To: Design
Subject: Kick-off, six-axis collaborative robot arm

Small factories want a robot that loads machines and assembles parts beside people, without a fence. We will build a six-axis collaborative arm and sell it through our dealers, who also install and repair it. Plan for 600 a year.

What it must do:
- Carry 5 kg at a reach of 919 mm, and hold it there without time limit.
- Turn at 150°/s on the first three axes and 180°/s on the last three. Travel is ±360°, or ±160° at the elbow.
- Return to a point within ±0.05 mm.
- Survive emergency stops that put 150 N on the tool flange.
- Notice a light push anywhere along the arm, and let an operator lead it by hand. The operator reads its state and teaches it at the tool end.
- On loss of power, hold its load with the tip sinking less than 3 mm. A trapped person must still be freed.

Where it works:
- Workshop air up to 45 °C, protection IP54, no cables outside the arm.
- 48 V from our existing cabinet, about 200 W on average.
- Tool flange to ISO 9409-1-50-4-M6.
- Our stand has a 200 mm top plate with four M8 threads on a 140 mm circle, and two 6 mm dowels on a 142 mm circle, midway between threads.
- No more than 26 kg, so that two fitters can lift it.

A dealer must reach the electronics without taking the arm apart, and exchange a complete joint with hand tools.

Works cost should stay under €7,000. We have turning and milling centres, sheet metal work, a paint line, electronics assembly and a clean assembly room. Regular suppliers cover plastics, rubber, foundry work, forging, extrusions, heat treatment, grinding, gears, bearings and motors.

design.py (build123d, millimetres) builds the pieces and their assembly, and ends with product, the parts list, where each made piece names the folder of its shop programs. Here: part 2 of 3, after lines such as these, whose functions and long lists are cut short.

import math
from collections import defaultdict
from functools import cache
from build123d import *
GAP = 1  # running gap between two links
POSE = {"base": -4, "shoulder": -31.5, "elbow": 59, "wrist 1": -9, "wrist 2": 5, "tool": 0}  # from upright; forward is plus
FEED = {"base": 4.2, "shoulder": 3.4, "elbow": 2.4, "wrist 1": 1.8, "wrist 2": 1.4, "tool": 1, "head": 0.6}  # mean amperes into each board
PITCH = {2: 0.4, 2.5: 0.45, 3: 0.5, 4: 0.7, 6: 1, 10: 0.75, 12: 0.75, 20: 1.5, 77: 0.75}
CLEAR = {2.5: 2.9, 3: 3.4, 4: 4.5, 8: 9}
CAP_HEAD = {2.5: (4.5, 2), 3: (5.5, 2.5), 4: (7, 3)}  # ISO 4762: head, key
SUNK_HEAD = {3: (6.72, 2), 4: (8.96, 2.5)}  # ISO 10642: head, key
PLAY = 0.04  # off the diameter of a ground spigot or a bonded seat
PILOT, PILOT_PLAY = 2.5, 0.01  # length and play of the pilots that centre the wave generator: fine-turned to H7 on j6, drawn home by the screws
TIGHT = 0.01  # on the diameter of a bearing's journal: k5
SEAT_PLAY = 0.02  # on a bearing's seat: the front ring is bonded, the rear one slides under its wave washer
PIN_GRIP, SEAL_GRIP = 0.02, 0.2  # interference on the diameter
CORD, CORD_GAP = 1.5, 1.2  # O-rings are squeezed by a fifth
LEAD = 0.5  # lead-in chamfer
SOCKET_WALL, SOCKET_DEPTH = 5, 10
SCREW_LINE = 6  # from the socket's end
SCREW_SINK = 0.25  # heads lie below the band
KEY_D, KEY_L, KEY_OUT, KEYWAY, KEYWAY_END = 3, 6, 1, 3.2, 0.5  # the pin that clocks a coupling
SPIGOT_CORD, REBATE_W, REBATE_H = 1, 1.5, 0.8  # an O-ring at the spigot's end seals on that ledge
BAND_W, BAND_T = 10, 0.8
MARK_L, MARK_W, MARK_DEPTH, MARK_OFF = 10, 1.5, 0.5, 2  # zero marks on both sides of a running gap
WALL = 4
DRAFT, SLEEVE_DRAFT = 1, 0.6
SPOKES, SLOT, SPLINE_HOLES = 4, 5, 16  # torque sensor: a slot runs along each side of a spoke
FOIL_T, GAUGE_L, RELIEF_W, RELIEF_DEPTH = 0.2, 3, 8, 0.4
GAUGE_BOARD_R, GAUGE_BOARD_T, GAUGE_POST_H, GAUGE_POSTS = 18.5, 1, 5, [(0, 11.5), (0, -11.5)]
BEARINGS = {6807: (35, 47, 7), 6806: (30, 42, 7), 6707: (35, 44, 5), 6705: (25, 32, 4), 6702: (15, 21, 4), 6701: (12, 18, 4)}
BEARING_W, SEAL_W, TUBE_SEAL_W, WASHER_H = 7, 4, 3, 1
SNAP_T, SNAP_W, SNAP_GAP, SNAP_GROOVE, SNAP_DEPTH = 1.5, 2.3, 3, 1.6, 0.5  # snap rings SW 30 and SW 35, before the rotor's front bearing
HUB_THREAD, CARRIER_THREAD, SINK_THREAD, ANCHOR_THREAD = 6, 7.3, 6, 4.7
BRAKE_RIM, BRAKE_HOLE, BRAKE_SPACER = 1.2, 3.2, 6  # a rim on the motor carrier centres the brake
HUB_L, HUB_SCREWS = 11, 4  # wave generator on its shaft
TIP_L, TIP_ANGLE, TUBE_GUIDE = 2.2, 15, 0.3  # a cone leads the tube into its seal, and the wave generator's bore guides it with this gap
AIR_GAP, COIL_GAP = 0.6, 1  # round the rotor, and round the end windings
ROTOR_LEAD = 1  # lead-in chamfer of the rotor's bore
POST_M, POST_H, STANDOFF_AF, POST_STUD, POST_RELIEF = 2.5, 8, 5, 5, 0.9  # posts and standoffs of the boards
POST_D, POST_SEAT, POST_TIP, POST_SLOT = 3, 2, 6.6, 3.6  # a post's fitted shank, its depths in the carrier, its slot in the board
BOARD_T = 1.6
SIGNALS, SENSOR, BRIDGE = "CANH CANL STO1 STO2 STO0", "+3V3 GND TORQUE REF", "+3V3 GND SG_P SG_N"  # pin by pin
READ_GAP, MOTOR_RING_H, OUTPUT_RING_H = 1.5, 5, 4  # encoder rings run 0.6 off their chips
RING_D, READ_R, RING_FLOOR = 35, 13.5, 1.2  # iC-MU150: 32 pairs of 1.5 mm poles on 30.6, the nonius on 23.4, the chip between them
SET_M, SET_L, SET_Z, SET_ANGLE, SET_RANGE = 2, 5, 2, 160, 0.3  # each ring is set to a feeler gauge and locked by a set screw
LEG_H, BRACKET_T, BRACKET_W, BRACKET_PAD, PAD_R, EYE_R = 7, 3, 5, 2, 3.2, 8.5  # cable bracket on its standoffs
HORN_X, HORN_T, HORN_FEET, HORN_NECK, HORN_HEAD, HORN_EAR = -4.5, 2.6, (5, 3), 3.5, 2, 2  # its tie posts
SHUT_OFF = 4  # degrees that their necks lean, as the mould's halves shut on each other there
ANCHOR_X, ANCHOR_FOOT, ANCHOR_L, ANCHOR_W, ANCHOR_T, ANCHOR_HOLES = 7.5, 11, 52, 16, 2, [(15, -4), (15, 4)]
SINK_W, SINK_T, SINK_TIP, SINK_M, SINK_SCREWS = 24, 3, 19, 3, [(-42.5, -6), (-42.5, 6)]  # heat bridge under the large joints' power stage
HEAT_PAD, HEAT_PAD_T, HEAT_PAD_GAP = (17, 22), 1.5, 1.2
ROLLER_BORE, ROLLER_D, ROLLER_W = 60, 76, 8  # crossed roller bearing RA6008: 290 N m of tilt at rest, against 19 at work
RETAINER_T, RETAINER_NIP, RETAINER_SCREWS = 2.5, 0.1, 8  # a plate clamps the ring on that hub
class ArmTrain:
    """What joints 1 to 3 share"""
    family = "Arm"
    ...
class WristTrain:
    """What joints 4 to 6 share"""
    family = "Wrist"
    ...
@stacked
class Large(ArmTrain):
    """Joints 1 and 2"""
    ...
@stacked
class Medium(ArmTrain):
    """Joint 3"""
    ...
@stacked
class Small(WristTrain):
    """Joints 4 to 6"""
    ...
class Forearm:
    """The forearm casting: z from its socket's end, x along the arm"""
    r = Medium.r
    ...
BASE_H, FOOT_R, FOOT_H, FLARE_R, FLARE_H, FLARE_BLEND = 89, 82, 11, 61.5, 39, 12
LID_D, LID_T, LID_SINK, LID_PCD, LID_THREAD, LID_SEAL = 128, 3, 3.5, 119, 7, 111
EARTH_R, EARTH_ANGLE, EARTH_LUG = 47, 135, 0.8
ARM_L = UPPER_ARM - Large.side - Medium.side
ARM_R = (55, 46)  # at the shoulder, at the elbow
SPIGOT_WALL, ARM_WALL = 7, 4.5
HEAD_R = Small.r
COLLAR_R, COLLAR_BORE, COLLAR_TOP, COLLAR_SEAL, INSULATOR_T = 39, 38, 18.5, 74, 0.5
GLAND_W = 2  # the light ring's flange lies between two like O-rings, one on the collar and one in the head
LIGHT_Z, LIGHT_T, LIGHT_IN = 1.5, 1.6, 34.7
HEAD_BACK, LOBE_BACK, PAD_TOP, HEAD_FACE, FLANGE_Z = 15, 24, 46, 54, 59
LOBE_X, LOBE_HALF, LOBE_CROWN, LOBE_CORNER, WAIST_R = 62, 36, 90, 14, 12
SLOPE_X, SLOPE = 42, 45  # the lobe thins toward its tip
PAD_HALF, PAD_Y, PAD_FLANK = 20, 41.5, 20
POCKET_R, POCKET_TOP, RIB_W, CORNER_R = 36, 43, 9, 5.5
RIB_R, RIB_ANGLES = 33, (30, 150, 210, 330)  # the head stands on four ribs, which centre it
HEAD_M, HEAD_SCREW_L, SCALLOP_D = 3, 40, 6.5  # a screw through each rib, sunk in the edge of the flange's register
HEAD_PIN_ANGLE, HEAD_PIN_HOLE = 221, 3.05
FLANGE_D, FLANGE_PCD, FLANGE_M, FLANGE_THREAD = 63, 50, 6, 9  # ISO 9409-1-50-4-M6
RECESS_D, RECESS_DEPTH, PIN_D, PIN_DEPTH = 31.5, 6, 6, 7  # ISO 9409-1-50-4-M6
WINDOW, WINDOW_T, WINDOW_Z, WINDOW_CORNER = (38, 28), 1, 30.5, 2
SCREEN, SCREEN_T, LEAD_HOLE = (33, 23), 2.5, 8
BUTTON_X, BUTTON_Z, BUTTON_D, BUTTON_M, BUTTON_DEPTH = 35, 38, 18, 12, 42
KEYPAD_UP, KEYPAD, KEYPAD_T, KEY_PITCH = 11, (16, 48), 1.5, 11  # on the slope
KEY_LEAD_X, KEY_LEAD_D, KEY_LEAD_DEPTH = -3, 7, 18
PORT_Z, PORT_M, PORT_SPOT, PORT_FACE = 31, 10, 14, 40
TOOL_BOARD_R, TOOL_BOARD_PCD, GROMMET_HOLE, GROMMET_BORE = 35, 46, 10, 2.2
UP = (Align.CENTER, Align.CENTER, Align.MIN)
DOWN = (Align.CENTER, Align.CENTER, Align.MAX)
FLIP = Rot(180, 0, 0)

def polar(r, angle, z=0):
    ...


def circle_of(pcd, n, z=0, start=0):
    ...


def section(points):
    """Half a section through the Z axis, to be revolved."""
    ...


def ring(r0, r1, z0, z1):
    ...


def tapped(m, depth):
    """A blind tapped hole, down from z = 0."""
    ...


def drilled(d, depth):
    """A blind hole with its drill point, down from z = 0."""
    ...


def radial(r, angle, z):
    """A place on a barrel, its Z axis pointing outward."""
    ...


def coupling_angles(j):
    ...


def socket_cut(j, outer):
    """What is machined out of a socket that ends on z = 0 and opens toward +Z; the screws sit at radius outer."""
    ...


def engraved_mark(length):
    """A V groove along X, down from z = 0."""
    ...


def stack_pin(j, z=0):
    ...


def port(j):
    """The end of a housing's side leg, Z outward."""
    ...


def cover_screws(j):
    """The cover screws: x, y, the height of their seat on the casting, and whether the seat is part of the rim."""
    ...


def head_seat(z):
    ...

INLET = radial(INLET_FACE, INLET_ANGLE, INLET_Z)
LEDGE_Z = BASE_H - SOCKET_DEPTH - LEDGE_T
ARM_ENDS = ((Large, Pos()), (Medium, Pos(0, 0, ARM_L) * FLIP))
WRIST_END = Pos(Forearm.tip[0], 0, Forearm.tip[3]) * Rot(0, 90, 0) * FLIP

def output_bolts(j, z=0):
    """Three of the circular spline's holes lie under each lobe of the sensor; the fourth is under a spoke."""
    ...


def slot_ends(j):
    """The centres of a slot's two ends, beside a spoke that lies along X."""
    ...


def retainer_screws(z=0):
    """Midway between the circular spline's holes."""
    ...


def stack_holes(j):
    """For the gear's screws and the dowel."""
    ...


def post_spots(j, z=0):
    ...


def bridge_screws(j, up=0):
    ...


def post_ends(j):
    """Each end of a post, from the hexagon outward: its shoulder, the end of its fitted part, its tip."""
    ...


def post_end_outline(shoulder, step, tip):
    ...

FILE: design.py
def board_post(j):
    """Its hexagon screws the brake down. The shank fits a reamed seat in the motor carrier and the spigot a radial slot in the drive board,
    so that three of them centre and clock the encoder chips on the rotor's bearings."""
    with BuildPart() as part:
        with BuildSketch():
            RegularPolygon(j.post_af / 2, 6, major_radius=False)
        extrude(amount=POST_H)
        for shoulder, step, tip in post_ends(j):
            revolve(section(post_end_outline(shoulder, step, tip)))
            revolve(ring(POST_M / 2 - 0.3, POST_D, step, step + math.copysign(POST_RELIEF, tip)), mode=Mode.SUBTRACT)
    return part.part


def make_arm_board_post():
    return board_post(ArmTrain)


def make_wrist_board_post():
    return board_post(WristTrain)


def bridge_outline():
    foot, wall, top = Large.carrier_d / 2, Large.brake_d / 2 + 0.5, Large.z_board - Large.z_rim - HEAT_PAD_GAP
    return [(-foot, 0), (-wall, 0), (-wall, top - SINK_T), (-SINK_TIP, top - SINK_T), (-SINK_TIP, top), (-wall - SINK_T, top),
            (-wall - SINK_T, SINK_T), (-foot, SINK_T)]


def make_heat_bridge():
    """A length of Z section: it stands on the motor carrier, reaches over the brake and takes the 4 W of the board's bridges."""
    with BuildPart() as part:
        with BuildSketch(Plane.XZ):
            Polygon(*bridge_outline(), align=None)
        extrude(amount=SINK_W / 2, both=True)
        with Locations(SINK_SCREWS):
            Hole(CLEAR[SINK_M] / 2)
    return part.part


def shaft_outline(j, stock=0):
    """stock: left on the two journals for grinding. The tube's seal sits in the front of the bore, its bearing in the back."""
    bore, front, rear, seat = j.shaft_bore / 2, (j.front[0] + TIGHT) / 2 + stock, (j.rear[0] + TIGHT) / 2 + stock, (j.rotor_bore - PLAY) / 2
    stop, rotor, end, tip = j.z_front + j.front[2], j.z_stack - 2, j.z_shaft_end, (j.ring_seat - SEAT_PLAY) / 2
    brake, step, past = j.brake_seat / 2 - 0.05, j.z_rear + j.rear[2] + 0.5, rotor + j.stack + 4
    neck, steady, seal = j.z_ring - SET_RANGE, (j.steady[1] - TIGHT) / 2, j.tube_seal_d / 2
    shoulder = min(j.rear[0] / 2 + 1.5, seat - LEAD)
    waist = dict.fromkeys([(seat, past - LEAD), (seat - LEAD, past), (shoulder, past)])
    return [(seal, j.z_shaft, 0.3), (front, j.z_shaft, LEAD), (front, stop), (j.front[0] / 2 + 1.5, stop), (j.front[0] / 2 + 1.5, stop + 1),
            (j.rotor_bore / 2 + 3, stop + 1), (j.rotor_bore / 2 + 3, rotor), (seat, rotor), *waist,
            (shoulder, j.z_rear), (rear, j.z_rear), (rear, step, 0.3), (brake, step), (brake, neck, 0.3), (tip, neck), (tip, end, 0.3),
            (steady, end, 0.3), (steady, j.z_steady), (bore, j.z_steady), (bore, j.z_shaft + TUBE_SEAL_W), (seal, j.z_shaft + TUBE_SEAL_W)]


def rotor_shaft(j):
    with BuildPart() as part:
        revolve(section(shaft_outline(j)))
        revolve(ring(j.front[0] / 2 - SNAP_DEPTH, j.front[0], j.z_snap, j.z_snap + SNAP_GROOVE), mode=Mode.SUBTRACT)  # its ring takes the gear's thrust
        with BuildSketch(Plane.XY.offset(j.z_brake)):  # two flats drive the brake disc
            with PolarLocations(j.flats / 2 - 0.05 + 2, 2):
                Rectangle(4, j.brake_seat)
        extrude(amount=j.brake_l + 2, mode=Mode.SUBTRACT)
        with Locations([Pos(p) * FLIP for p in circle_of(j.hub_pcd, HUB_SCREWS, j.z_shaft)]):
            add(tapped(j.hub_m, HUB_THREAD), mode=Mode.SUBTRACT)
    return part.part


def make_large_rotor_shaft():
    return rotor_shaft(Large)


def make_medium_rotor_shaft():
    return rotor_shaft(Medium)


def make_small_rotor_shaft():
    return rotor_shaft(Small)


def horns(j):
    """The bracket's two tie posts, from the top of the board: the root, with the post along Z and the wires on +X, and the height of the foot."""
    return list(zip((Pos(HORN_X, 0, LEG_H + BRACKET_T), Pos(j.board_d / 2 + 4, 0, LEG_H) * FLIP), HORN_FEET))


@cache
def horn_notches(foot):
    """Under the ears of a post's head. They are open through the bracket's plane, so that the mould needs no slide."""
    drop = foot + HORN_NECK
    neck = BRACKET_W + 2 * drop * math.tan(math.radians(SHUT_OFF))
    with BuildPart() as notches:
        with BuildSketch(Plane.XY.offset(drop)):
            with GridLocations(0, neck + HORN_EAR, 1, 2):
                Rectangle(HORN_T, HORN_EAR)
        extrude(amount=-drop - BRACKET_T, taper=-SHUT_OFF)
    return notches.part


@cache
def horn(foot, back):
    """A tie post: the tie lies in a neck between the buttress at its foot and the ears of its head."""
    with BuildPart() as post:
        with BuildSketch():
            Rectangle(HORN_T, BRACKET_W + 2 * HORN_EAR)
        extrude(amount=foot + HORN_NECK + HORN_HEAD, taper=DRAFT)
        add(horn_notches(foot), mode=Mode.SUBTRACT)
        with BuildSketch():
            Rectangle(back, BRACKET_T, align=(Align.MAX, Align.CENTER))
        extrude(amount=foot, taper=DRAFT)
    return post.part


def cable_bracket(j):
    """A spider on three standoffs over the drive board. The harness is tied to one post over the tube and to one toward the side leg."""
    with BuildPart() as part:
        with BuildSketch(Plane.XY.offset(LEG_H)):
            Circle(EYE_R + BRACKET_T)
            with PolarLocations(j.brake_pcd / 4, 3):
                Rectangle(j.brake_pcd / 2, BRACKET_W)
            Rectangle(horns(j)[1][0].position.X + HORN_T / 2, BRACKET_W, align=(Align.MIN, Align.CENTER))
            with Locations(post_spots(j)):
                Circle(PAD_R)
            Circle(EYE_R, mode=Mode.SUBTRACT)
            with PolarLocations(EYE_R + 1, 1, 60):  # the harness slips out here when the board is changed
                Rectangle(6, BRACKET_W, mode=Mode.SUBTRACT)
        extrude(amount=BRACKET_T)
        with Locations(post_spots(j, LEG_H + BRACKET_PAD)):
            Cylinder(PAD_R + 0.2, BRACKET_T, align=UP, mode=Mode.SUBTRACT)
            Hole(CLEAR[POST_M] / 2)
        for (root, foot), back in zip(horns(j), (EYE_R + BRACKET_T - LEAD + HORN_X, BRACKET_T)):
            with Locations(root):
                add(horn(foot, back))
    return part.part


def make_arm_cable_bracket():
    return cable_bracket(ArmTrain)


def make_wrist_cable_bracket():
    return cable_bracket(WristTrain)


def make_cable_anchor():
    """An angle on the output flange, which holds the far end of the wires that twist."""
    with BuildPart() as part:
        with BuildSketch(Plane.XZ) as side:
            with BuildLine():
                Polyline((ANCHOR_X, 0), (ANCHOR_X + ANCHOR_FOOT, 0), (ANCHOR_X + ANCHOR_FOOT, ANCHOR_T), (ANCHOR_X + ANCHOR_T, ANCHOR_T),
                         (ANCHOR_X + ANCHOR_T, ANCHOR_L), (ANCHOR_X, ANCHOR_L), close=True)
            make_face()
            fillet(side.vertices().sort_by_distance((ANCHOR_X + ANCHOR_T, ANCHOR_T))[0], ANCHOR_T)
            fillet(side.vertices().sort_by_distance((ANCHOR_X, 0))[0], 2 * ANCHOR_T)
        extrude(amount=ANCHOR_W / 2, both=True)
        with Locations(ANCHOR_HOLES):
            Hole(CLEAR[POST_M] / 2)
        with Locations([(ANCHOR_X, side * ANCHOR_W / 2, ANCHOR_L - 5) for side in (1, -1)]):  # the tie's neck
            Box(4, 10, 4, mode=Mode.SUBTRACT)
    return part.part


def drive_board(j):
    with BuildPart() as part:
        Cylinder(j.board_d / 2, BOARD_T, align=UP)
        Hole(j.tube / 2 + 1)
        with BuildSketch():
            with PolarLocations(j.brake_pcd / 2, 3):
                SlotOverall(POST_SLOT, POST_D)
        extrude(amount=BOARD_T, mode=Mode.SUBTRACT)
    return part.part


def make_arm_drive_board():
    return drive_board(ArmTrain)


def make_wrist_drive_board():
    return drive_board(WristTrain)


def make_gauge_board():
    """The bridge amplifier, on the output flange; it is open toward the cable anchor."""
    with BuildPart() as part:
        with BuildSketch():
            Circle(GAUGE_BOARD_R)
            Circle(ArmTrain.tube / 2, mode=Mode.SUBTRACT)
            split(bisect_by=Plane.YZ.offset(ANCHOR_X - 3), keep=Keep.BOTTOM)
        extrude(amount=GAUGE_BOARD_T)
        with Locations(GAUGE_POSTS):
            Hole(2.7 / 2)
    return part.part


# ======== Head

FLANGE_HOLES = circle_of(FLANGE_PCD, 4, FLANGE_Z, 45)
HEAD_SCREWS = [polar(FLANGE_D / 2, a, SOCKET_DEPTH + HEAD_SCREW_L + 0.3) for a in RIB_ANGLES]
HEAD_PIN = polar(FLANGE_D / 2, HEAD_PIN_ANGLE, HEAD_BACK)
PAD = Location(Plane((0, PAD_Y, WINDOW_Z), x_dir=(1, 0, 0), z_dir=(0, 1, 0)))
BUTTON = Location(Plane((BUTTON_X, LOBE_HALF, BUTTON_Z), x_dir=(1, 0, 0), z_dir=(0, 1, 0)))
LOBE_SLOPE = Pos(SLOPE_X, 0, LOBE_BACK) * Rot(0, -SLOPE, 0) * Pos(KEYPAD_UP, 0)  # Z into the lobe
TOOL_PORT = radial(PORT_FACE, 180, PORT_Z)
HEAD_MARK_L = LOBE_BACK - HEAD_BACK - MARK_OFF - 1
HEAD_MARKS = [radial(HEAD_R, side, HEAD_BACK + 1 + HEAD_MARK_L / 2) for side in (0, 180)]  # they face the tool housing's at zero


def collar_outline():
    pilot, step, bore = RIB_R - (RIB_W + PLAY) / 2, HEAD_BACK - LIGHT_T - CORD_GAP, Small.spigot_r
    land = HEAD_BACK - LIGHT_T - 0.1
    return [(bore, 0, LEAD), (HEAD_R, 0, 0.3), (HEAD_R, LIGHT_Z - 0.2), (COLLAR_R, LIGHT_Z - 0.2), (COLLAR_R, step, 0.3), (COLLAR_SEAL / 2, step),
            (COLLAR_SEAL / 2, land), (LIGHT_IN - 0.2, land), (LIGHT_IN - 0.2, HEAD_BACK), (pilot, HEAD_BACK), (pilot, COLLAR_TOP, LEAD),
            (COLLAR_BORE / 2, COLLAR_TOP), (COLLAR_BORE / 2, SOCKET_DEPTH, LEAD), (bore, SOCKET_DEPTH)]


def make_head_collar():
    with BuildPart() as part:
        revolve(section(collar_outline()))
        with Locations(FLIP):
            add(socket_cut(Small, COLLAR_R), mode=Mode.SUBTRACT)
        with Locations([(x, y, SOCKET_DEPTH) for x, y, _ in HEAD_SCREWS]):
            Cylinder(HEAD_M / 2, COLLAR_TOP, align=UP, mode=Mode.SUBTRACT)
        with Locations(HEAD_PIN):
            Hole((KEY_D - PIN_GRIP) / 2)
        with Locations(circle_of(TOOL_BOARD_PCD, 3, SOCKET_DEPTH)):
            Cylinder(POST_M / 2, COLLAR_TOP, align=UP, mode=Mode.SUBTRACT)
    return part.part


def make_light_ring():
    """A diffusing sleeve over the collar's screws; its inward flange takes the light from the tool board."""
    with BuildPart() as part:
        revolve(section([(COLLAR_R + 0.35, LIGHT_Z), (HEAD_R + 0.6, LIGHT_Z), (HEAD_R + 0.4, HEAD_BACK), (LIGHT_IN, HEAD_BACK),
                         (LIGHT_IN, HEAD_BACK - LIGHT_T), (COLLAR_R + 0.15, HEAD_BACK - LIGHT_T)]))
    return part.part


def head_outline(z, lobe, pad):
    """The head seen along its axis: the round body, with or without the lobe and the display's pad."""
    flank = 12 * math.tan(math.radians(PAD_FLANK))
    with BuildSketch(Plane.XY.offset(z)) as plan:
        if lobe:
            Rectangle(LOBE_X + 1, 2 * LOBE_HALF, align=(Align.MIN, Align.CENTER))
            with Locations(Pos(LOBE_X - LOBE_CROWN, 0) * Rot(0, 0, 180)):
                Circle(LOBE_CROWN, mode=Mode.INTERSECT)
            fillet(plan.vertices().group_by(Axis.X)[-1], LOBE_CORNER)
        Circle(HEAD_R)
        if lobe:
            fillet([v for v in plan.vertices() if 0 < v.X < HEAD_R and (v.Y < 0 or not pad)], WAIST_R)
        if pad:
            Polygon((-PAD_HALF - flank, PAD_Y - 12), (PAD_HALF + flank, PAD_Y - 12), (PAD_HALF, PAD_Y), (-PAD_HALF, PAD_Y), align=None)
            fillet([v for v in plan.vertices() if PAD_Y - 12 < v.Y < PAD_Y - 1 and abs(v.X) < PAD_HALF + flank], CORNER_R)
    return plan.sketch


def head_pocket():
    with BuildSketch(Plane.XY.offset(HEAD_BACK)) as plan:
        Circle(POCKET_R)
        with Locations([Rot(0, 0, a) * Pos(RIB_R + 5, 0) for a in (*RIB_ANGLES, HEAD_PIN_ANGLE)]):
            SlotCenterToCenter(10, RIB_W, mode=Mode.SUBTRACT)
        offset(amount=-CORNER_R)
        offset(amount=CORNER_R)
    return plan.sketch


def recess(place, size, corner):
    with BuildSketch(place) as plan:
        RectangleRounded(size[0] + 0.4, size[1] + 0.4, corner + 0.2)
    return plan.sketch


def make_tool_head():
    with BuildPart() as part:
        extrude(head_outline(PAD_TOP, lobe=True, pad=False), amount=HEAD_FACE - PAD_TOP)
        chamfer(part.edges().group_by(Axis.Z)[-1], 1)
        extrude(head_outline(LOBE_BACK, lobe=True, pad=True), amount=PAD_TOP - LOBE_BACK)
        extrude(head_outline(HEAD_BACK, lobe=False, pad=True), amount=LOBE_BACK - HEAD_BACK)
        revolve(section([(0, HEAD_FACE), (FLANGE_D / 2, HEAD_FACE), (FLANGE_D / 2, FLANGE_Z, LEAD), (0, FLANGE_Z)]))
        revolve(section([(0, FLANGE_Z - RECESS_DEPTH), (RECESS_D / 2, FLANGE_Z - RECESS_DEPTH), (RECESS_D / 2, FLANGE_Z - LEAD),
                         (RECESS_D / 2 + LEAD, FLANGE_Z), (0, FLANGE_Z)]), mode=Mode.SUBTRACT)
        with Locations(FLANGE_HOLES):
            add(tapped(FLANGE_M, FLANGE_THREAD), mode=Mode.SUBTRACT)
        with Locations((-FLANGE_PCD / 2, 0, FLANGE_Z)):
            Hole(PIN_D / 2, PIN_DEPTH)
        extrude(head_pocket(), amount=POCKET_TOP - HEAD_BACK, mode=Mode.SUBTRACT)
        revolve(ring(COLLAR_SEAL / 2, COLLAR_SEAL / 2 + GLAND_W, HEAD_BACK, HEAD_BACK + CORD_GAP), mode=Mode.SUBTRACT)
        with Locations(HEAD_MARKS):
            add(engraved_mark(HEAD_MARK_L), mode=Mode.SUBTRACT)
        with Locations(HEAD_SCREWS):
            Hole(CLEAR[HEAD_M] / 2)
            Cylinder(SCALLOP_D / 2, FLANGE_Z, align=UP, mode=Mode.SUBTRACT)
        with Locations(HEAD_PIN):
            Hole(HEAD_PIN_HOLE / 2, KEY_L / 2 + 1)
        with Locations(LOBE_SLOPE * Pos(-KEYPAD_UP - 1, 0)):
            Box(LOBE_X, 2 * HEAD_R, LOBE_X - SLOPE_X, align=(Align.MIN, Align.CENTER, Align.MAX), mode=Mode.SUBTRACT)
        extrude(recess(LOBE_SLOPE, KEYPAD, CORNER_R), amount=KEYPAD_T, mode=Mode.SUBTRACT)
        with Locations(LOBE_SLOPE * Pos(KEY_LEAD_X, 0) * FLIP):
            add(drilled(KEY_LEAD_D, KEY_LEAD_DEPTH), mode=Mode.SUBTRACT)
        for size, depth in ((WINDOW, WINDOW_T), (SCREEN, WINDOW_T + SCREEN_T)):
            extrude(recess(PAD, size, WINDOW_CORNER), amount=-depth, mode=Mode.SUBTRACT)
        with Locations(PAD):
            Hole(LEAD_HOLE / 2, 8)
        with Locations(BUTTON):
            Hole(BUTTON_M / 2, 12)
            add(drilled(BUTTON_M - PITCH[BUTTON_M], BUTTON_DEPTH), mode=Mode.SUBTRACT)
        with Locations(TOOL_PORT):
            Cylinder(PORT_SPOT / 2, 3, align=UP, mode=Mode.SUBTRACT)
            Hole(PORT_M / 2, 7)
    return part.part


def make_display_window():
    with BuildPart() as part:
        with BuildSketch():
            RectangleRounded(*WINDOW, WINDOW_CORNER)
        extrude(amount=WINDOW_T)
    return part.part


def make_board_insulator():
    with BuildPart() as part:
        revolve(ring(COLLAR_BORE / 2, RIB_R - RIB_W / 2 - 0.3, 0, INSULATOR_T))
        with Locations(circle_of(TOOL_BOARD_PCD, 3)):
            Hole(CLEAR[3] / 2)
    return part.part


def make_tool_board():
    with BuildPart() as part:
        with BuildSketch():
            Circle(TOOL_BOARD_R)
            with Locations([polar(TOOL_BOARD_R, a) for a in (*RIB_ANGLES, HEAD_PIN_ANGLE)]):
                Circle(RIB_W, mode=Mode.SUBTRACT)
        extrude(amount=BOARD_T)
        Hole(GROMMET_HOLE / 2)
        with Locations(circle_of(TOOL_BOARD_PCD, 3)):
            Hole(2.7 / 2)
    return part.part


# ======== Bought parts, without their teeth, balls, rollers and springs

def turned(points):
    with BuildPart() as part:
        revolve(section(points))
    return part.part


def sleeve(bore, outside, z0, z1):
    return turned([(bore / 2, z0), (outside / 2, z0), (outside / 2, z1), (bore / 2, z1)])


def pitch_r(j):
    return j.size * 1.27  # a strain wave gear's size is its pitch circle in tenths of an inch


def make_flexspline(j):
    r, brim = pitch_r(j), j.z_brim
    with BuildPart() as part:
        revolve(section([(r - 0.5, j.z_gear + 1), (r, j.z_gear + 1), (r, brim), (j.gear_d / 2, brim), (j.gear_d / 2, j.z_plate),
                         (j.brim_d / 2, j.z_plate, 0.3), (j.brim_d / 2, brim + 0.5), (r - 0.5, brim + 0.5)]))
        add(stack_holes(j), mode=Mode.SUBTRACT)
    return part.part


def raceway(j, r, way):
    """One side of the crossed rollers' track, from the output end inward."""
    middle = j.z_rollers + ROLLER_W / 2 if j is Small else (j.z_race + j.z_brim) / 2
    return [(r, middle - 2.5), (r + way * 2.5, middle), (r, middle + 2.5)]


def make_roller_ring(seat_d):
    """A ring of the wrists' slim bearing; the inner one with its rollers."""
    r, front, back = Small.track_d / 2 + math.copysign(0.05, seat_d - Small.track_d), Small.z_rollers, Small.z_rollers + ROLLER_W
    return turned([(seat_d / 2, front, LEAD), (r, front), *raceway(Small, r, 1), (r, back), (seat_d / 2, back, LEAD)])


def make_outer_race(j):
    r = j.track_d / 2 + 0.05
    with BuildPart() as part:
        revolve(section([(r, j.z_race), *raceway(j, r, 1), (r, j.z_brim), (j.gear_d / 2, j.z_brim), (j.gear_d / 2, j.z_race, 0.2)]))
        with Locations(circle_of(j.gear_pcd, j.gear_n)):
            Hole(CLEAR[j.gear_m] / 2)
    return part.part


def make_inner_race(j):
    """With its rollers, as one ring."""
    r, front, back = j.track_d / 2 - 0.05, j.z_gear + j.spline_l, j.z_brim - 0.7
    return turned([(pitch_r(j) + 1, front), (r, front), *raceway(j, r, 1), (r, back), (pitch_r(j) + 1, back)])


def make_circular_spline(j):
    r, back = (j.spline_d - PILOT_PLAY) / 2, j.z_gear + j.spline_l
    with BuildPart() as part:
        revolve(section([(pitch_r(j) + 0.1, j.z_gear), (r, j.z_gear, 0.3), (r, back), (pitch_r(j) + 0.1, back)]))
        with Locations(circle_of(j.out_pcd, SPLINE_HOLES, start=j.spoke_angle)):
            Hole((CLEAR[j.out_m] if j is Small else j.out_m) / 2)
    return part.part


def make_wave_generator(j):
    """A solid cam in its thin bearing; behind the bearing a hub goes over the rotor shaft."""
    r, seat, bore, back = pitch_r(j) - 0.6, (j.front[0] + TIGHT + PILOT_PLAY) / 2, j.tube / 2 + TUBE_GUIDE, j.z_shaft + PILOT + LEAD
    with BuildPart() as part:
        revolve(section([(bore, j.z_hub, 0.3), (r, j.z_hub, 0.3), (r, j.z_race, 0.3), (seat + 2.5, j.z_race), (seat + 2.5, back),
                         (seat, back, 0.3), (seat, j.z_shaft), (bore, j.z_shaft)]))
        with Locations(circle_of(j.hub_pcd, HUB_SCREWS)):
            Hole(CLEAR[j.hub_m] / 2)
    return part.part


def make_stator(j):
    with BuildPart() as part:
        revolve(ring(j.gap_d / 2, j.motor_d / 2, j.z_stack, j.z_stack + j.stack))
        with Locations((0, 0, j.z_stack)):
            with PolarLocations(j.gap_d / 2, 18):
                Box(2.4, 1.2, j.stack, align=UP, mode=Mode.SUBTRACT)
    return part.part


def make_windings(j):
    inner, outer, back = j.gap_d / 2 + 1.3, j.motor_d / 2 - j.rim, j.z_stack + j.stack
    with BuildPart() as part:
        for root, crown in ((j.z_stack, j.z_stack - j.coil), (back, back + j.coil)):
            revolve(section([(inner, root), (outer, root), (outer, crown, 1.2), (inner, crown, 1.2)]))
    return part.part


def make_motor_rotor(j):
    bore, r, front, back = j.rotor_bore / 2, j.gap_d / 2 - AIR_GAP, j.z_stack - 2, j.z_stack + j.stack + 2
    return turned([(bore, front, ROTOR_LEAD), (r, front), (r, back), (bore, back, ROTOR_LEAD)])


def ball_track(r, width):
    return [(r, 0.3 * width), (r - 0.1 * width, width / 2), (r, 0.7 * width)]


def make_bearing_inner(bore, outside, width):
    land = bore / 2 + 0.15 * (outside - bore)
    return turned([(bore / 2, 0, 0.3), (land, 0), *ball_track(land, width), (land, width), (bore / 2, width, 0.3)])


def make_bearing_outer(bore, outside, width):
    """With its balls and its two sunk shields."""
    inner, land, r = bore / 2 + 0.15 * (outside - bore) + 0.1, outside / 2 - 0.15 * (outside - bore), outside / 2
    return turned([(inner, 0.4), (land, 0.4), (land, 0), (r, 0, 0.3), (r, width, 0.3), (land, width), (land, width - 0.4),
                   (inner, width - 0.4), *ball_track(inner, width)[::-1]])


def make_lip_seal(bore, outside, width):
    a, b, t = (bore - SEAL_GRIP) / 2, (outside + SEAL_GRIP) / 2, (outside - bore) / 7
    return turned([(a, 0.6), (a + t, 0.6), (a + 1.4 * t, width - 1), (b - t, width - 1), (b - t, 0), (b, 0), (b, width, 0.3), (a + t / 2, width), (a, 1.4)])


def make_wave_washer(j):
    return sleeve(j.rear[1] - 3.5, j.rear[1] - 0.5, 0, WASHER_H)  # flat, at its working height


def make_snap_ring(j):
    root = j.front[0] / 2 - SNAP_DEPTH
    with BuildPart() as part:
        revolve(ring(root, root + SNAP_W, 0, SNAP_T), revolution_arc=360 - math.degrees(SNAP_GAP / root))
    return part.part


def make_brake(j):
    """Counter plate, spacers, armature and the magnet body with its coil and springs."""
    bore, r = j.brake_seat / 2 + 3, j.brake_d / 2
    with BuildPart() as part:
        revolve(ring(bore, r, 0, 1.5))
        revolve(ring(bore, r, 3.9, 5.7))
        revolve(section([(bore, 5.9), (r, 5.9), (r, j.brake_l, LEAD), (bore, j.brake_l)]))
        with Locations(post_spots(j)):
            Cylinder(BRAKE_SPACER / 2, 6, align=UP)
            Hole(BRAKE_HOLE / 2)
    return part.part


def make_brake_disc(j):
    with BuildPart() as part:
        revolve(ring(1, j.brake_seat / 2 + 2, 0.5, 8))
        revolve(ring(1, (j.brake_pcd - BRAKE_SPACER) / 2 - 1, 1.6, 3.8))
        with BuildSketch():
            Circle(j.brake_seat / 2)
            Rectangle(j.flats, j.brake_d, mode=Mode.INTERSECT)
        extrude(amount=j.brake_l, mode=Mode.SUBTRACT)
    return part.part

def make_encoder_ring(bore, height, floor_bore=None):
    """The magnet tracks lie on one face. The motor's ring is a cap, so that they reach in over the shaft's end."""
    with BuildPart() as part:
        revolve(section([(bore / 2, 0, 0.4), (RING_D / 2, 0), (RING_D / 2, height), (bore / 2, height)]))
        if floor_bore:
            revolve(ring(floor_bore / 2, bore / 2, height - RING_FLOOR, height))
        with Locations(radial(0, 0, SET_Z)):
            Cylinder(SET_M / 2, RING_D, align=UP, mode=Mode.SUBTRACT)
    return part.part


def make_o_ring(bore, cord=CORD):
    with BuildPart() as part:
        Torus((bore + cord) / 2, cord / 2)
    return part.part


def make_lid_seal():
    return make_o_ring(LID_SEAL)


def make_collar_seal():
    return make_o_ring(COLLAR_SEAL)


def spigot_seal_d(j):
    return 2 * (j.spigot_r - REBATE_W)


def make_spigot_seal(j):
    return make_o_ring(spigot_seal_d(j), SPIGOT_CORD)


def make_strain_gauges(j):
    """Eight gauges on one polyimide foil, two to an arm of the bridge. They lie on both flanks of each spoke's root, at half its depth,
    where tilt makes no strain; pull along a spoke and side loads cancel in the bridge."""
    x = slot_ends(j)[0][0] + GAUGE_L / 2
    with BuildPart() as part:
        with BuildSketch(Plane.XY.offset(j.z_spoke)):
            with PolarLocations(x / 2, SPOKES, j.spoke_angle):
                Rectangle(x, j.spoke_w)
            with PolarLocations(x, SPOKES, j.spoke_angle):
                Rectangle(GAUGE_L, j.spoke_w + 2 * FOIL_T)
            Circle(j.root_r - 1)
            Circle(j.root_r - 4, mode=Mode.SUBTRACT)
        extrude(amount=-FOIL_T)
        with BuildSketch(Plane.XY.offset(j.z_spoke)):
            with PolarLocations(x, SPOKES, j.spoke_angle):
                with GridLocations(0, j.spoke_w + FOIL_T, 1, 2):
                    Rectangle(GAUGE_L, FOIL_T)
        extrude(amount=(j.spoke_h + GAUGE_L) / 2)
    return part.part


def make_heat_pad():
    with BuildPart() as part:
        Box(*HEAT_PAD, HEAT_PAD_T, align=UP)
    return part.part


def make_standoff():
    with BuildPart() as part:
        with BuildSketch():
            RegularPolygon(STANDOFF_AF / 2, 6, major_radius=False)
        extrude(amount=LEG_H)
        Hole(POST_M / 2)
    return part.part


def make_stud_standoff(height):
    with BuildPart() as part:
        with BuildSketch():
            RegularPolygon(2.25, 6, major_radius=False)
        extrude(amount=height)
        Cylinder(POST_M / 2, POST_STUD, align=DOWN)
        with Locations((0, 0, height)):
            Hole(POST_M / 2, 0.75 * height)
    return part.part


def make_cap_screw(m, length):
    head, key = CAP_HEAD[m]
    with BuildPart() as part:
        revolve(section([(0, -length), (m / 2, -length, 0.3), (m / 2, 0), (head / 2, 0), (head / 2, m, 0.25), (0, m)]))
        with BuildSketch(Plane.XY.offset(m)):
            RegularPolygon(key / 2, 6, major_radius=False)
        extrude(amount=-0.55 * m, mode=Mode.SUBTRACT)
    return part.part


def make_sunk_screw(m, length):
    head, key = SUNK_HEAD[m]
    with BuildPart() as part:
        revolve(section([(0, -length), (m / 2, -length, 0.3), (m / 2, (m - head) / 2), (head / 2, 0), (0, 0)]))
        with BuildSketch():
            RegularPolygon(key / 2, 6, major_radius=False)
        extrude(amount=-0.44 * m, mode=Mode.SUBTRACT)
    return part.part


def make_set_screw(m, length):
    with BuildPart() as part:
        revolve(section([(0, -length), (m / 2, -length, 0.25), (m / 2, 0), (0, 0)]))
        with BuildSketch():
            RegularPolygon(0.9 / 2, 6, major_radius=False)
        extrude(amount=-m, mode=Mode.SUBTRACT)
    return part.part


def make_pin(length):
    return turned([(0, 0), (KEY_D / 2, 0, 0.3), (KEY_D / 2, length, 0.3), (0, length)])


def make_panel_socket(m, inside, flange, barrel, length, contacts):
    with BuildPart() as part:
        revolve(section([(0, -inside), (m / 2, -inside, LEAD), (m / 2, 0), (barrel / 2, 0), (barrel / 2, length, 0.3), (barrel / 2 - 1, length),
                         (barrel / 2 - 1, length - 2), (0, length - 2)]))
        with BuildSketch():
            RegularPolygon(flange / 2, 6)
        extrude(amount=3)
        with Locations(circle_of(barrel / 2, contacts - 1, length - 2) + [(0, 0, length - 2)]):
            Hole(barrel / 20, 3)
    return part.part


def make_guide_button():
    r = BUTTON_D / 2
    return turned([(0, -20), (5, -20), (5, -10), (BUTTON_M / 2, -10), (BUTTON_M / 2, 0), (r, 0), (r, 1.5, 0.8), (r - 2, 1.5), (r - 2, 1),
                   (r - 2.5, 1), (r - 2.5, 2, LEAD), (0, 2)])


def make_keypad():
    with BuildPart() as part:
        with BuildSketch():
            RectangleRounded(*KEYPAD, CORNER_R)
        extrude(amount=KEYPAD_T)
        with GridLocations(0, KEY_PITCH, 1, 4):
            Cone(3.5, 4.5, 1, align=DOWN)
    return part.part


def make_display():
    with BuildPart() as part:
        with BuildSketch():
            RectangleRounded(*SCREEN, WINDOW_CORNER)
        extrude(amount=SCREEN_T - 0.2)
    return part.part


def make_grommet():
    r, bore = GROMMET_HOLE / 2, GROMMET_BORE / 2
    return turned([(bore, -1.5, LEAD), (r + 1.2, -1.5, LEAD), (r + 1.2, 0), (r, 0), (r, BOARD_T), (r + 1.2, BOARD_T), (r + 1.2, BOARD_T + 1.5, LEAD), (bore, BOARD_T + 1.5, LEAD)])


# ======== Where everything is. A joint's frame lies in its housing's mouth, Z inward; a socket's at its end, Z outward.

ACROSS = Pos(0, 0, GAP)
BASE_TOP = Pos(0, 0, BASE_H)
J1 = BASE_TOP * ACROSS * Rot(0, 0, POSE["base"])
J2 = J1 * port(Large) * ACROSS * Rot(0, 0, 180 + POSE["shoulder"])
UPPER = J2 * port(Large)
J3 = UPPER * ARM_ENDS[1][1] * port(Medium).inverse()
FORE = J3 * FLIP * ACROSS * Rot(0, 0, 180 - POSE["elbow"])
J4 = FORE * WRIST_END * port(Small).inverse()
J5 = J4 * Rot(0, 0, 180 - POSE["wrist 1"]) * (port(Small) * ACROSS).inverse()
J6 = J5 * Rot(0, 0, -90 - POSE["wrist 2"]) * (port(Small) * ACROSS).inverse()
HEAD = J6 * FLIP * ACROSS * Rot(0, 0, 180 + POSE["tool"])
LID = Pos(0, 0, LID_SINK) * FLIP

# axis: size, housing, its frame, the socket on its output, the link of the housing, the link of the output
AXES = {
    "base": (Large, "Large housing", J1, BASE_TOP, "shoulder link", "foot"),
    "shoulder": (Large, "Large housing", J2, J1 * port(Large), "upper arm", "shoulder link"),
    "elbow": (Medium, "Medium housing", J3, FORE * FLIP, "upper arm", "forearm"),
    "wrist 1": (Small, "Small housing", J4, J5 * port(Small), "forearm", "wrist link 1"),
    "wrist 2": (Small, "Small housing", J5, J6 * port(Small), "wrist link 1", "wrist link 2"),
    "tool": (Small, "Tool housing", J6, HEAD * FLIP, "wrist link 2", "head"),
}
LINKS = ["foot", "shoulder link", "upper arm", "forearm", "wrist link 1", "wrist link 2", "head"]

places, bodies, joins = defaultdict(list), {link: [] for link in LINKS}, []


def fit(piece, body, *where):
    """Books copies of a piece on a body, and gives their names."""
    names = [f"{piece}-{len(places[piece]) + k + 1}" for k in range(len(where))]
    places[piece] += where
    bodies.setdefault(body, []).extend(names)
    return names


def join(how, a, b):
    joins.append([a[0], b[0], how])
    return a


def point(frame, *p):
    return [round(v, 3) for v in (frame * Pos(*p)).position]


def way(frame, *v):
    return [round(c, 6) for c in (frame * Pos(*v)).position - frame.position]


def put(names, frame, sense=1, travel=60):
    return {"put": names, "from": way(frame, 0, 0, sense), "travel": travel}


def bearing(size, frame, inner_body, outer_body):
    name = next(f"Bearing {number}" for number in BEARINGS if BEARINGS[number] == size)
    return fit(f"{name} inner ring", inner_body, frame), fit(f"{name} outer ring", outer_body, frame)


def encoder_ring(name, body, frame, seat_d):
    """The steps that slide a ring on and lock it; its screw faces the cover's opening."""
    screw = frame * radial((seat_d - SEAT_PLAY) / 2 + SET_L, SET_ANGLE, SET_Z)
    return [put(fit(name, body, frame * Rot(0, 0, SET_ANGLE)), frame, 1, 100), put(fit(f"Set screw M{SET_M}x{SET_L}", body, screw), screw, 1, 70)]


def spigot_seal(j, socket, body):
    return put(fit(f"{j.name} spigot seal", body, socket * Pos(0, 0, REBATE_H / 2 - SOCKET_DEPTH)), socket, -1, 15)


def key_pin(j, socket, body, spigot):
    place = socket * radial(j.spigot_r + KEY_OUT - KEY_L, 0, -SCREW_LINE)
    return put(join("press", fit("Key pin", body, place), spigot), place, 1, 15)


def spring_band(j, place, body):
    """A band is opened and sprung into its groove, split to the back."""
    place = max((place * Rot(0, 0, a) for a in range(0, 360, 90)), key=lambda p: way(p, 1, 0, 0)[1])
    return {"put": fit(f"{j.name} band", body, place), "in_place": "opened"}


def coupling(j, socket, body, outer=None):
    """The steps that close a coupling: its radial screws, then its band."""
    seats = [socket * radial((outer or j.r - BAND_T) - SCREW_SINK, a, -SCREW_LINE) for a in coupling_angles(j)]
    steps = [put(fit(f"Sunk screw M{j.coupling_m}x10", body, seat), seat, 1, 20) for seat in seats]
    return steps + ([] if outer else [spring_band(j, socket * Pos(0, 0, -SCREW_LINE), body)])


def closing(j, name, frame, body):
    """The steps that close a cover."""
    seats = [frame * Pos(x, y, head_seat(z)) for x, y, z, _ in cover_screws(j)]
    lid = fit(f"{name} cover", body, frame)
    return [{"group": f"{lid[0]} with gasket", "steps": [{"put": lid}, put(join("glue", fit(f"{name} gasket", body, frame), lid), frame, -1, 90)]},
            put([f"@{lid[0]} with gasket"], frame, 1, 90), put(fit(f"Sealing screw M{j.cover_m}x12", body, *seats), frame, 1, 100)]


def joint_module(axis):
    """The steps that build one joint on the bench, and those of its copies that others refer to."""
    j, shell, at, socket, link, driven = AXES[axis]
    out, fast = socket * ACROSS, f"{axis} rotor"
    part = lambda name, body=link, frame=at: fit(f"{j.name} {name}", body, frame)
    shared = lambda name, z, body=link, frame=at: fit(f"{j.family} {name}", body, frame * Pos(0, 0, z))
    screws = lambda m, length, body, frame, spots, turn=FLIP: fit(f"Cap screw M{m}x{length}", body, *[frame * Pos(p) * turn for p in spots])
    front, back = (lambda names: put(names, at, -1, 150)), (lambda names: put(names, at, 1, 100))

    case, carrier, shaft, plate = fit(shell, link, at), part("motor carrier"), part("rotor shaft", fast), part("bearing plate")
    stator, windings = join("glue", part("stator"), carrier), part("windings")
    rotor = join("glue", part("motor rotor", fast), shaft)
    front_in, front_out = bearing(j.front, at * Pos(0, 0, j.z_front), fast, link)
    rear_in, rear_out = bearing(j.rear, at * Pos(0, 0, j.z_rear), fast, link)
    steady_in, steady_out = bearing(j.steady, at * Pos(0, 0, j.z_steady), driven, fast)
    for race in (front_in, rear_in, steady_out):
        join("press", race, shaft)
    join("glue", front_out, plate)
    generator, spline = part("wave generator", fast), part("circular spline", driven, out)
    flange, sensor = part("output flange", driven, out), part("torque sensor", driven, out)
    tube = join("glue", part("cable tube", driven, out), flange)
    gauges = join("glue", part("strain gauges", driven, out), sensor)
    brake, board, bracket = fit(j.brake, link, at * Pos(0, 0, j.z_brake)), shared("drive board", j.z_board), shared("cable bracket", j.z_top)
    face = socket * FLIP  # of the output flange
    amplifier = fit("Gauge board", driven, face * Pos(0, 0, GAUGE_POST_H))
    cooling, anchoring, output_bearing = [], [], []
    if j is Small:
        hub = part("spline hub", driven, out)
        sunk = fit(f"Sunk screw M{j.out_m}x8", driven, *[out * Pos(p) for p in retainer_screws(j.z_rollers + ROLLER_W + RETAINER_T)])
        output_bearing = [{"group": f"{axis} bearing", "steps": [{"put": hub}, back(join("press", part("inner race", driven, out), hub) + part("outer race")),
                                                                 back(part("bearing retainer", driven, out)), back(sunk)]}]
        gearing = [front(part("flexspline")), front(screws(j.gear_m, j.gear_screw, link, at, circle_of(j.gear_pcd, j.gear_n, j.z_brim))),
                   front([f"@{axis} bearing"]), front(part("ring nut")), front(spline)]
    else:
        gearing = [front(part("flexspline") + part("outer race") + part("inner race", driven, out) + spline),
                   front(screws(j.gear_m, j.gear_screw, link, at, circle_of(j.gear_pcd, j.gear_n, j.z_race)))]
    if j is Large:
        bridge = fit("Heat bridge", link, at * Pos(0, 0, j.z_rim))
        pad = fit("Heat pad", link, at * Pos(-SINK_TIP - HEAT_PAD[0] / 2, 0, j.z_board - HEAT_PAD_GAP))
        cooling = [back(bridge), back(screws(SINK_M, 8, link, at, bridge_screws(j, SINK_T), Pos())), back(join("glue", pad, bridge))]
    if axis in ("base", "elbow"):
        anchoring = [front(fit("Cable anchor", driven, face)), front(screws(POST_M, 6, driven, face, [(x, y, ANCHOR_T) for x, y in ANCHOR_HOLES], Pos()))]
    last = screws(POST_M, 5, link, at, post_spots(j, j.z_top + LEG_H + BRACKET_PAD), Pos())
    steps = [
        {"group": f"{axis} stator", "steps": [{"put": carrier}, front(stator + windings)]},
        {"group": f"{axis} shaft", "steps": [{"put": shaft}, back(steady_in + steady_out), front(join("press", shared("tube seal", j.z_shaft, fast), shaft)),
                                             back(rotor), front(front_in + front_out), front(shared("snap ring", j.z_snap, fast)),
                                             back(rear_in + rear_out)]},
        *output_bearing,
        {"group": f"{axis} flange", "steps": [{"put": flange}, back(tube)]},
        {"group": f"{axis} sensor", "steps": [{"put": sensor}, front(gauges), back(join("glue", part("gap ring", driven, out), sensor)),
                                              key_pin(j, socket, driven, sensor), spigot_seal(j, socket, driven)]},
        {"group": f"{axis} joint", "steps": [
            {"put": case},
            front(join("press", fit("Stack pin", link, at * Pos(stack_pin(j, j.z_plate - PILOT))), case)),
            front([f"@{axis} stator"]),
            front(shared("wave washer", j.z_rear + j.rear[2])),
            front([f"@{axis} shaft"]),
            front(plate),
            front(join("press", shared("shaft seal", j.z_nose), plate)),
            *gearing,
            front(generator),
            front(screws(j.hub_m, 16, fast, at, circle_of(j.hub_pcd, HUB_SCREWS, j.z_hub))),
            front([f"@{axis} flange"]),
            front([f"@{axis} sensor"]),
            front(screws(j.out_m, j.out_screw, driven, out, output_bolts(j, -GAP))),
            *anchoring,
            front(fit("Short standoff", driven, *[face * Pos(p) for p in GAUGE_POSTS])),
            front(amplifier),
            front(screws(POST_M, 4, driven, face, [(x, y, GAUGE_POST_H + GAUGE_BOARD_T) for x, y in GAUGE_POSTS], Pos())),
            back(brake + fit(f"{j.brake} disc", fast, at * Pos(0, 0, j.z_brake))),
            back(fit(f"{j.family} board post", link, *[at * Pos(p) for p in post_spots(j, j.z_brake + j.brake_l)])),
            *encoder_ring(f"{j.family} motor encoder ring", fast, at * Pos(0, 0, j.z_ring), j.ring_seat),
            *cooling,
            back(board),
            back(fit("Standoff", link, *[at * Pos(p) for p in post_spots(j, j.z_top)])),
            *encoder_ring(f"{j.family} output encoder ring", driven, at * Pos(0, 0, j.z_top + READ_GAP), j.tube),
            back(bracket),
            back(last),
        ]},
    ]
    named = dict(stator=stator, windings=windings, rotor=rotor, generator=generator, spline=spline, gauges=gauges,
                 amplifier=amplifier, brake=brake, board=board, bracket=bracket, last=last)
    return steps, {role: names[0] for role, names in named.items()}


order, COPY = [], {}
for axis in AXES:
    bench, COPY[axis] = joint_module(axis)
    order += bench

head = fit("Tool head", "head", HEAD)
TOOL_BOARD = HEAD * Pos(0, 0, COLLAR_TOP + INSULATOR_T)
order += [
    {"put": fit("Base", "foot", Pos())},
    put(fit("Base socket", "foot", INLET), INLET),
    put(fit("Cap screw M4x6", "foot", Pos(polar(EARTH_R, EARTH_ANGLE, LEDGE_Z - EARTH_LUG)) * FLIP), LID, 1, 90),
    put(["@base joint"], BASE_TOP, 1, 80), *coupling(Large, BASE_TOP, "foot"),
    put(["@shoulder joint"], J2), *coupling(Large, J1 * port(Large), "shoulder link"),
    {"group": "upper arm", "steps": [{"put": fit("Upper arm", "upper arm", UPPER)},
                                     *[key_pin(j, UPPER * end, "upper arm", ["Upper arm-1"]) for j, end in ARM_ENDS],
                                     *[spigot_seal(j, UPPER * end, "upper arm") for j, end in ARM_ENDS]]},
    put(["@upper arm"], UPPER), *coupling(Large, UPPER, "upper arm"),
    put(["@elbow joint"], UPPER), *coupling(Medium, J3 * port(Medium), "upper arm"),
    {"group": "forearm", "steps": [{"put": fit("Forearm", "forearm", FORE)}, key_pin(Small, FORE * WRIST_END, "forearm", ["Forearm-1"]),
                                   spigot_seal(Small, FORE * WRIST_END, "forearm")]},
    put(["@forearm"], FORE, 1, 80), *coupling(Medium, FORE * FLIP, "forearm"),
    put(["@wrist 1 joint"], J4 * port(Small), -1), *coupling(Small, J4 * port(Small), "forearm"),
    put(["@wrist 2 joint"], J4, -1), *coupling(Small, J5 * port(Small), "wrist link 1"),
    put(["@tool joint"], J5, -1), *coupling(Small, J6 * port(Small), "wrist link 2"),
    spring_band(Small, J6 * Pos(0, 0, SCREW_LINE), "wrist link 2"),
    {"group": "collar", "steps": [{"put": fit("Head collar", "head", HEAD)},
                                  put(join("press", fit("Key pin", "head", HEAD * Pos(HEAD_PIN) * Pos(0, 0, -KEY_L / 2)), ["Head collar-1"]), HEAD, 1, 15)]},
    put(["@collar"], HEAD), *coupling(Small, HEAD * FLIP, "head", outer=COLLAR_R),
    put(fit("Collar seal", "head", HEAD * Pos(0, 0, HEAD_BACK - LIGHT_T - CORD_GAP / 2)), HEAD),
    put(fit("Light ring", "head", HEAD), HEAD),
    put(fit("Board insulator", "head", HEAD * Pos(0, 0, COLLAR_TOP)), HEAD),
    put(fit("Tool board", "head", TOOL_BOARD), HEAD),
    put(fit("Cap screw M2.5x8", "head", *[TOOL_BOARD * Pos(p) for p in circle_of(TOOL_BOARD_PCD, 3, BOARD_T)]), HEAD),
    put(fit("Grommet", "head", TOOL_BOARD), HEAD, 1, 10),
    {"group": "head", "steps": [
        {"put": head},
        put(fit("Collar seal", "head", HEAD * Pos(0, 0, HEAD_BACK + CORD_GAP / 2)), HEAD, -1, 15),
        put(join("glue", fit("Display", "head", HEAD * PAD * Pos(0, 0, -WINDOW_T - SCREEN_T)), head), HEAD * PAD),
        put(join("glue", fit("Display window", "head", HEAD * PAD * Pos(0, 0, -WINDOW_T)), head), HEAD * PAD),
        put(fit("Guide button", "head", HEAD * BUTTON), HEAD * BUTTON),
        put(join("glue", fit("Keypad", "head", HEAD * LOBE_SLOPE), head), HEAD * LOBE_SLOPE, -1),
        put(fit("Tool socket", "head", HEAD * TOOL_PORT), HEAD * TOOL_PORT)]},
    put(["@head"], HEAD),
    put(fit(f"Sealing screw M{HEAD_M}x{HEAD_SCREW_L}", "head", *[HEAD * Pos(p) for p in HEAD_SCREWS]), HEAD),
    put(fit("Lid seal", "foot", Pos(0, 0, LID_SINK + CORD_GAP / 2)), LID),
    put(fit("Base lid", "foot", LID), LID),
    put(fit("Sunk screw M3x8", "foot", *[LID * Pos(p) for p in circle_of(LID_PCD, 4, LID_T, 45)]), LID),
    *closing(Forearm, "Elbow", FORE, "forearm"),
    *[step for j, _, at, _, link, _ in AXES.values() for step in closing(j, j.name, at, link)],
]

# ======== Wiring
# Rails: 48 V, 4.2 A on average and 14 A while the arm speeds up, comes through the base socket and runs from drive board to drive
#   board and on to the tool board. The braking resistor is in the cabinet. Each board makes its own 5 V (0.6 A) and 3.3 V (0.15 A);
#   the tool board also 24 V for the tool, limited to 1 A. The earth lug lies on a masked spot of the base.
# Fuses, all slow: 10 A in the cabinet for the AWG18 (11.7 A) and the twin AWG20 (8.8 A each) as far as wrist 1; 5 A at each wrist
#   board's inlet for the AWG22 (6.6 A) behind it; 0.5 A on each drive board for brake and logic; 1 A on the tool board.
# Motors: three half bridges on the joint's drive board, through the motor leads on J3: 13.4, 7.5 and 4.3 A by size at rated torque,
#   22, 13 and 8.6 A for a second at peak. A thermistor beside the bridges turns the current down.
# Brakes: 48 V to open, then pulsed down to 20 V by a high-side switch, through the brake leads on J4. The coil's current returns
#   through two stop switches in series; when either opens it dies in a 68 V clamp, and the brake closes in about 15 ms, in which
#   the loaded arm sinks 1 mm. Two buttons under each cover open it by hand, on the cabinet's supply or on a battery at the base socket.
# Encoders: the motor's and the output's ring are read by two chips on the drive board, on 5 V, without a cable.
# Torque sensors: a bridge on 3.3 V, amplified beside it on the gauge board, whose output runs through the joint's tube to J5.
# Stop: the button on the pendant has the motors brake the arm (category 1), and a timed relay in the cabinet then drops STO1 and STO2
#   (24 V against STO0, isolated from the 48 V). Either one alone cuts every motor and lets every brake close, whatever the controllers do.
# Head: tool socket, display, guide button and keypad plug into J2 to J5 of the tool board, which also carries the lamps.
# Every joint and both arms are wired on the bench, and plugged to their neighbours under the covers. The plugs at the drive's end
#   pass the joint's tube one after the other. In the twisted runs CANH lies with CANL, and TORQUE with REF.
# Between its two ties a joint's harness has no lay: fine-stranded wires lie loose in a slack braid that keeps them off the tube, and
#   each twists by itself. If only the stretch on the axis gave, a full turn would ask 2000 degrees a metre in the base and 2300 in
#   the shoulder, where each pole is two AWG20 that bear 2550, and 2700 in the wrists, whose AWG22 bears 2990.

PHASES = {"U": "red", "V": "yellow", "W": "blue"}
MOTOR_AWG = {"Large": 16, "Medium": 18, "Small": 20}
TRUNK, TWIN, THIN = (18, 1), (20, 2), (22, 1)  # power wires: gauge, wires to a pole
COLOURS = ["red", "black", "white", "green", "yellow", "grey", "orange", "blue"]
BUNDLE_R = {"Arm": 2.6, "Wrist": 2.1}
TAILS = {"Arm": {"J1": 47, "J2": 35, "J3": 53, "J4": 36, "J5": 47, "J6": 45, "J7": 47},
         "Wrist": {"J1": 36, "J2": 33, "J3": 70, "J4": 39, "J5": 36, "J6": 50, "J7": 36}}  # free length to each plug
GAUGE_LEAD = {"Large": 50, "Medium": 42, "Small": 33}
SERVICE_LOOP = 62  # lets the head stand off while it is plugged in
harnesses = []


def socket_on(axis, ref, **more):
    return {"board": COPY[axis]["board"], "ref": ref, **more}


def tail(axis, ref):
    return TAILS[AXES[axis][0].family][ref]


def twisted(*via):
    return {"via": list(via), "cover": "twisted"}


def leads(copy, frame, pitch, by="lead"):
    """Wires that leave a unit along its frame's Z, side by side along its Y."""
    return {"on": copy, "by": by, "at": point(frame, 0, 0, 0), "out": way(frame, 0, 0, 1), "row": way(frame, 0, 1, 0), "pitch": pitch}


def post_tie(axis, post, **more):
    j, _, at = AXES[axis][:3]
    root, foot = horns(j)[post]
    neck = point(at * Pos(0, 0, j.z_top) * root, HORN_T / 2 + BUNDLE_R[j.family], 0, foot + HORN_NECK / 2)
    return {"tie": COPY[axis]["bracket"], "at": neck, "along": way(at, 0, 0, 1), **more}


def in_upper_arm(share):
    r = ARM_R[0] + share * (ARM_R[1] - ARM_R[0])
    return {"by": "tape", "on": "Upper arm-1", "at": point(UPPER, 0, r - ARM_WALL - 2, share * ARM_L), "along": way(UPPER, 0, 0, 1)}


def in_forearm(share):
    x, half, _, z = [a + share * (b - a) for a, b in zip(Forearm.oval, Forearm.tip)]
    return {"by": "tape", "on": "Forearm-1", "at": point(FORE, x, half - WALL - 2, z), "along": way(FORE, 1, 0, 0)}


def bus(source, sink, power, amps, signals=SIGNALS):
    """Power and signals between two pairs of plugs; source and sink: the pair's name, and its power plug's poles."""
    (start, given), (end, taken) = [(name, poles.split()) for name, poles in (source, sink)]
    a, b = given.index("GND"), taken.index("GND")
    live, (gauge, count) = ">".join(dict.fromkeys((given[1 - a], taken[1 - b]))), power
    return [*count * [[live, f"{start} power.{2 - a}", f"{end} power.{2 - b}", f"AWG{gauge} PTFE flex red", amps / count]],
            *count * [["GND", f"{start} power.{1 + a}", f"{end} power.{1 + b}", f"AWG{gauge} PTFE flex black", amps / count]],
            *[[net, f"{start} signal.{k}", f"{end} signal.{k}", f"AWG28 PTFE flex {COLOURS[k + 2]}", 0.05] for k, net in enumerate(signals.split(), 1)]]


def harness(name, after, *parts):
    whole = {"name": name, "after": after, "ends": {}, "holds": {}, "runs": [], "wires": []}
    for part in parts:
        for key, more in part.items():
            whole[key] = whole[key] | more if isinstance(more, dict) else whole[key] + more
    harnesses.append(whole)


def side_plugs(name, axis, after):
    """A harness's end in a joint's side leg, tied and plugged once that coupling is closed."""
    keyed = "a white sleeve on the side leg's plugs"
    return {"ends": {f"{name} power": socket_on(axis, "J1", after=after, keyed=keyed), f"{name} signal": socket_on(axis, "J6", after=after, keyed=keyed)},
            "holds": {name: post_tie(axis, 1, after=after)},
            "runs": [[name, tail(axis, "J1"), f"{name} power"], twisted(name, tail(axis, "J6"), f"{name} signal")]}


def inline_plugs(body, frame, sense, mates, after):
    """One half of the two plug pairs that lie side by side along a frame's X."""
    return {"ends": {f"inline {use}": {"body": body, "by": by, "at": point(frame, 0, y, 0), "out": way(frame, sense, 0, 0), "row": way(frame, 0, 0, 1),
                                       "mates": f"{mates}.inline {use}", "after": after} for use, by, y in (("power", "XT30", -5), ("signal", "JST SM 5", 5))}}


def crossing(axis, twist, to_amplifier, *parts):
    """The harness that twists in a joint's tube, from the hold "far" on the output's side to the joint's own board."""
    j, _, at = AXES[axis][:3]
    keyed = "no sleeve on the tube's plugs"
    harness(f"{axis.capitalize()} bus", COPY[axis]["last"], {
        "ends": {"drive power": socket_on(axis, "J2", keyed=keyed), "drive signal": socket_on(axis, "J7", keyed=keyed), "sensor": socket_on(axis, "J5"),
                 "amplifier": {"board": COPY[axis]["amplifier"], "ref": "J1"}},
        "holds": {"centre": post_tie(axis, 0)},
        "runs": [{"via": ["far", twist, point(at, 0, 0, 0), point(at, 0, 0, j.z_seat), point(at, 0, 0, j.z_top), "centre"], "cover": "braid"},
                 ["centre", tail(axis, "J2"), "drive power"], twisted("centre", tail(axis, "J7"), "drive signal"),
                 twisted("centre", tail(axis, "J5"), "sensor"), twisted("far", to_amplifier, "amplifier")],
        "wires": [[net, f"amplifier.{k}", f"sensor.{k}", f"AWG28 PTFE flex {COLOURS[k - 1]}", 0.01] for k, net in enumerate(SENSOR.split(), 1)]}, *parts)


def anchored(axis, anchor, twist, to_plugs, plugs, power, amps):
    face = AXES[axis][3] * FLIP
    crossing(axis, twist, 55, plugs, {
        "holds": {"far": {"tie": anchor, "at": point(face, ANCHOR_X - BUNDLE_R["Arm"], 0, ANCHOR_L - 5), "along": way(face, 0, 0, 1)}},
        "runs": [["far", to_plugs, "inline power"], twisted("far", to_plugs, "inline signal")],
        "wires": bus(INLINE, ("drive", ArmTrain.poles), power, amps)})


def to_neighbour(axis, neighbour, twist, to_amplifier):
    """The shoulder is fed through its tube from the joint before it; a wrist joint feeds the next through its own."""
    poles = AXES[axis][0].poles
    later, wires = (axis, bus(("far", poles), ("drive", poles), TWIN, FEED[axis])) if axis == "shoulder" else (
        neighbour, bus(("drive", poles), ("far", WristTrain.inlet), THIN, FEED[neighbour]))
    crossing(axis, twist, to_amplifier, side_plugs("far", neighbour, f"@{later} joint"), {"wires": wires})


INLINE = ("inline", ArmTrain.poles)
IN_BASE, IN_ELBOW, CUPS = Pos(0, -28, 20), FORE * Pos(45, 12, 72), INLET * Pos(0, 0, -9) * FLIP
harness("Inlet", "Base socket-1", inline_plugs("foot", IN_BASE, 1, "Base bus", "@base joint"), {
    "ends": {"inlet": {**leads("Base socket-1", CUPS, 2), "pins": {str(k): point(CUPS, *p) for k, p in enumerate(circle_of(8.5, 7) + [(0, 0, 0)], 1)}},
             "earth": {"on": "Cap screw M4x6-1", "by": "ring M4", "at": list(polar(EARTH_R, EARTH_ANGLE, LEDGE_Z)), "out": list(polar(-1, EARTH_ANGLE)),
                       "row": [0, 0, -1], "after": "Cap screw M4x6-1"}},
    "runs": [["inlet", 100, "inline power"], twisted("inlet", 100, "inline signal"), ["inlet", 75, "earth"]],
    "wires": [[wire[0], f"inlet.{k}", *wire[2:]] for k, wire in enumerate(bus(INLINE, INLINE, TRUNK, FEED["base"]), 1)]
    + [["PE", "inlet.8", "earth.1", f"AWG{TRUNK[0]} PTFE green-yellow"]]})
anchored("base", "Cable anchor-1", 206, 70, inline_plugs("foot", IN_BASE, -1, "Inlet", "@base joint"), TWIN, FEED["base"])
to_neighbour("shoulder", "base", 213, 48)
harness("Upper arm bus", "Upper arm-1", side_plugs("low", "shoulder", "@upper arm"), side_plugs("high", "elbow", "@elbow joint"), {
    "holds": {"wall 1": in_upper_arm(0.25), "wall 2": in_upper_arm(0.75)},
    "runs": [twisted("low", 142, "wall 1", 132, "wall 2", 122, "high")],
    "wires": bus(("low", ArmTrain.poles), ("high", ArmTrain.poles), TRUNK, FEED["elbow"])})
anchored("elbow", "Cable anchor-2", 183, 55, inline_plugs("forearm", IN_ELBOW, -1, "Forearm bus", "@forearm"), TRUNK, FEED["wrist 1"])
harness("Forearm bus", "Forearm-1", inline_plugs("forearm", IN_ELBOW, 1, "Elbow bus", "@forearm"), side_plugs("wrist", "wrist 1", "@wrist 1 joint"), {
    "holds": {"wall 1": in_forearm(0.2), "wall 2": in_forearm(0.85)},
    "runs": [["inline power", 62, "wall 1"], twisted("inline signal", 62, "wall 1", 135, "wall 2", 95, "wrist")],
    "wires": bus(INLINE, ("wrist", WristTrain.inlet), TRUNK, FEED["wrist 1"])})
to_neighbour("wrist 1", "wrist 2", 163, 34)
to_neighbour("wrist 2", "tool", 163, 34)
crossing("tool", 133, 22, {
    "ends": {f"head {use}": {"board": "Tool board-1", "ref": ref, "after": "Grommet-1"} for use, ref in (("power", "J1"), ("signal", "J6"))},
    "holds": {"far": {"at": point(HEAD, 0, 0, 7), "along": way(HEAD, 0, 0, 1)},
              "grommet": {"by": "Grommet-1", "at": point(TOOL_BOARD, 0, 0, BOARD_T / 2), "along": way(HEAD, 0, 0, 1), "after": "Grommet-1"}},
    "runs": [["far", 13, "grommet"], ["grommet", 27, "head power"], twisted("grommet", 27, "head signal")],
    "wires": bus(("drive", WristTrain.poles), ("head", WristTrain.poles), THIN, FEED["head"], "CANH CANL")})
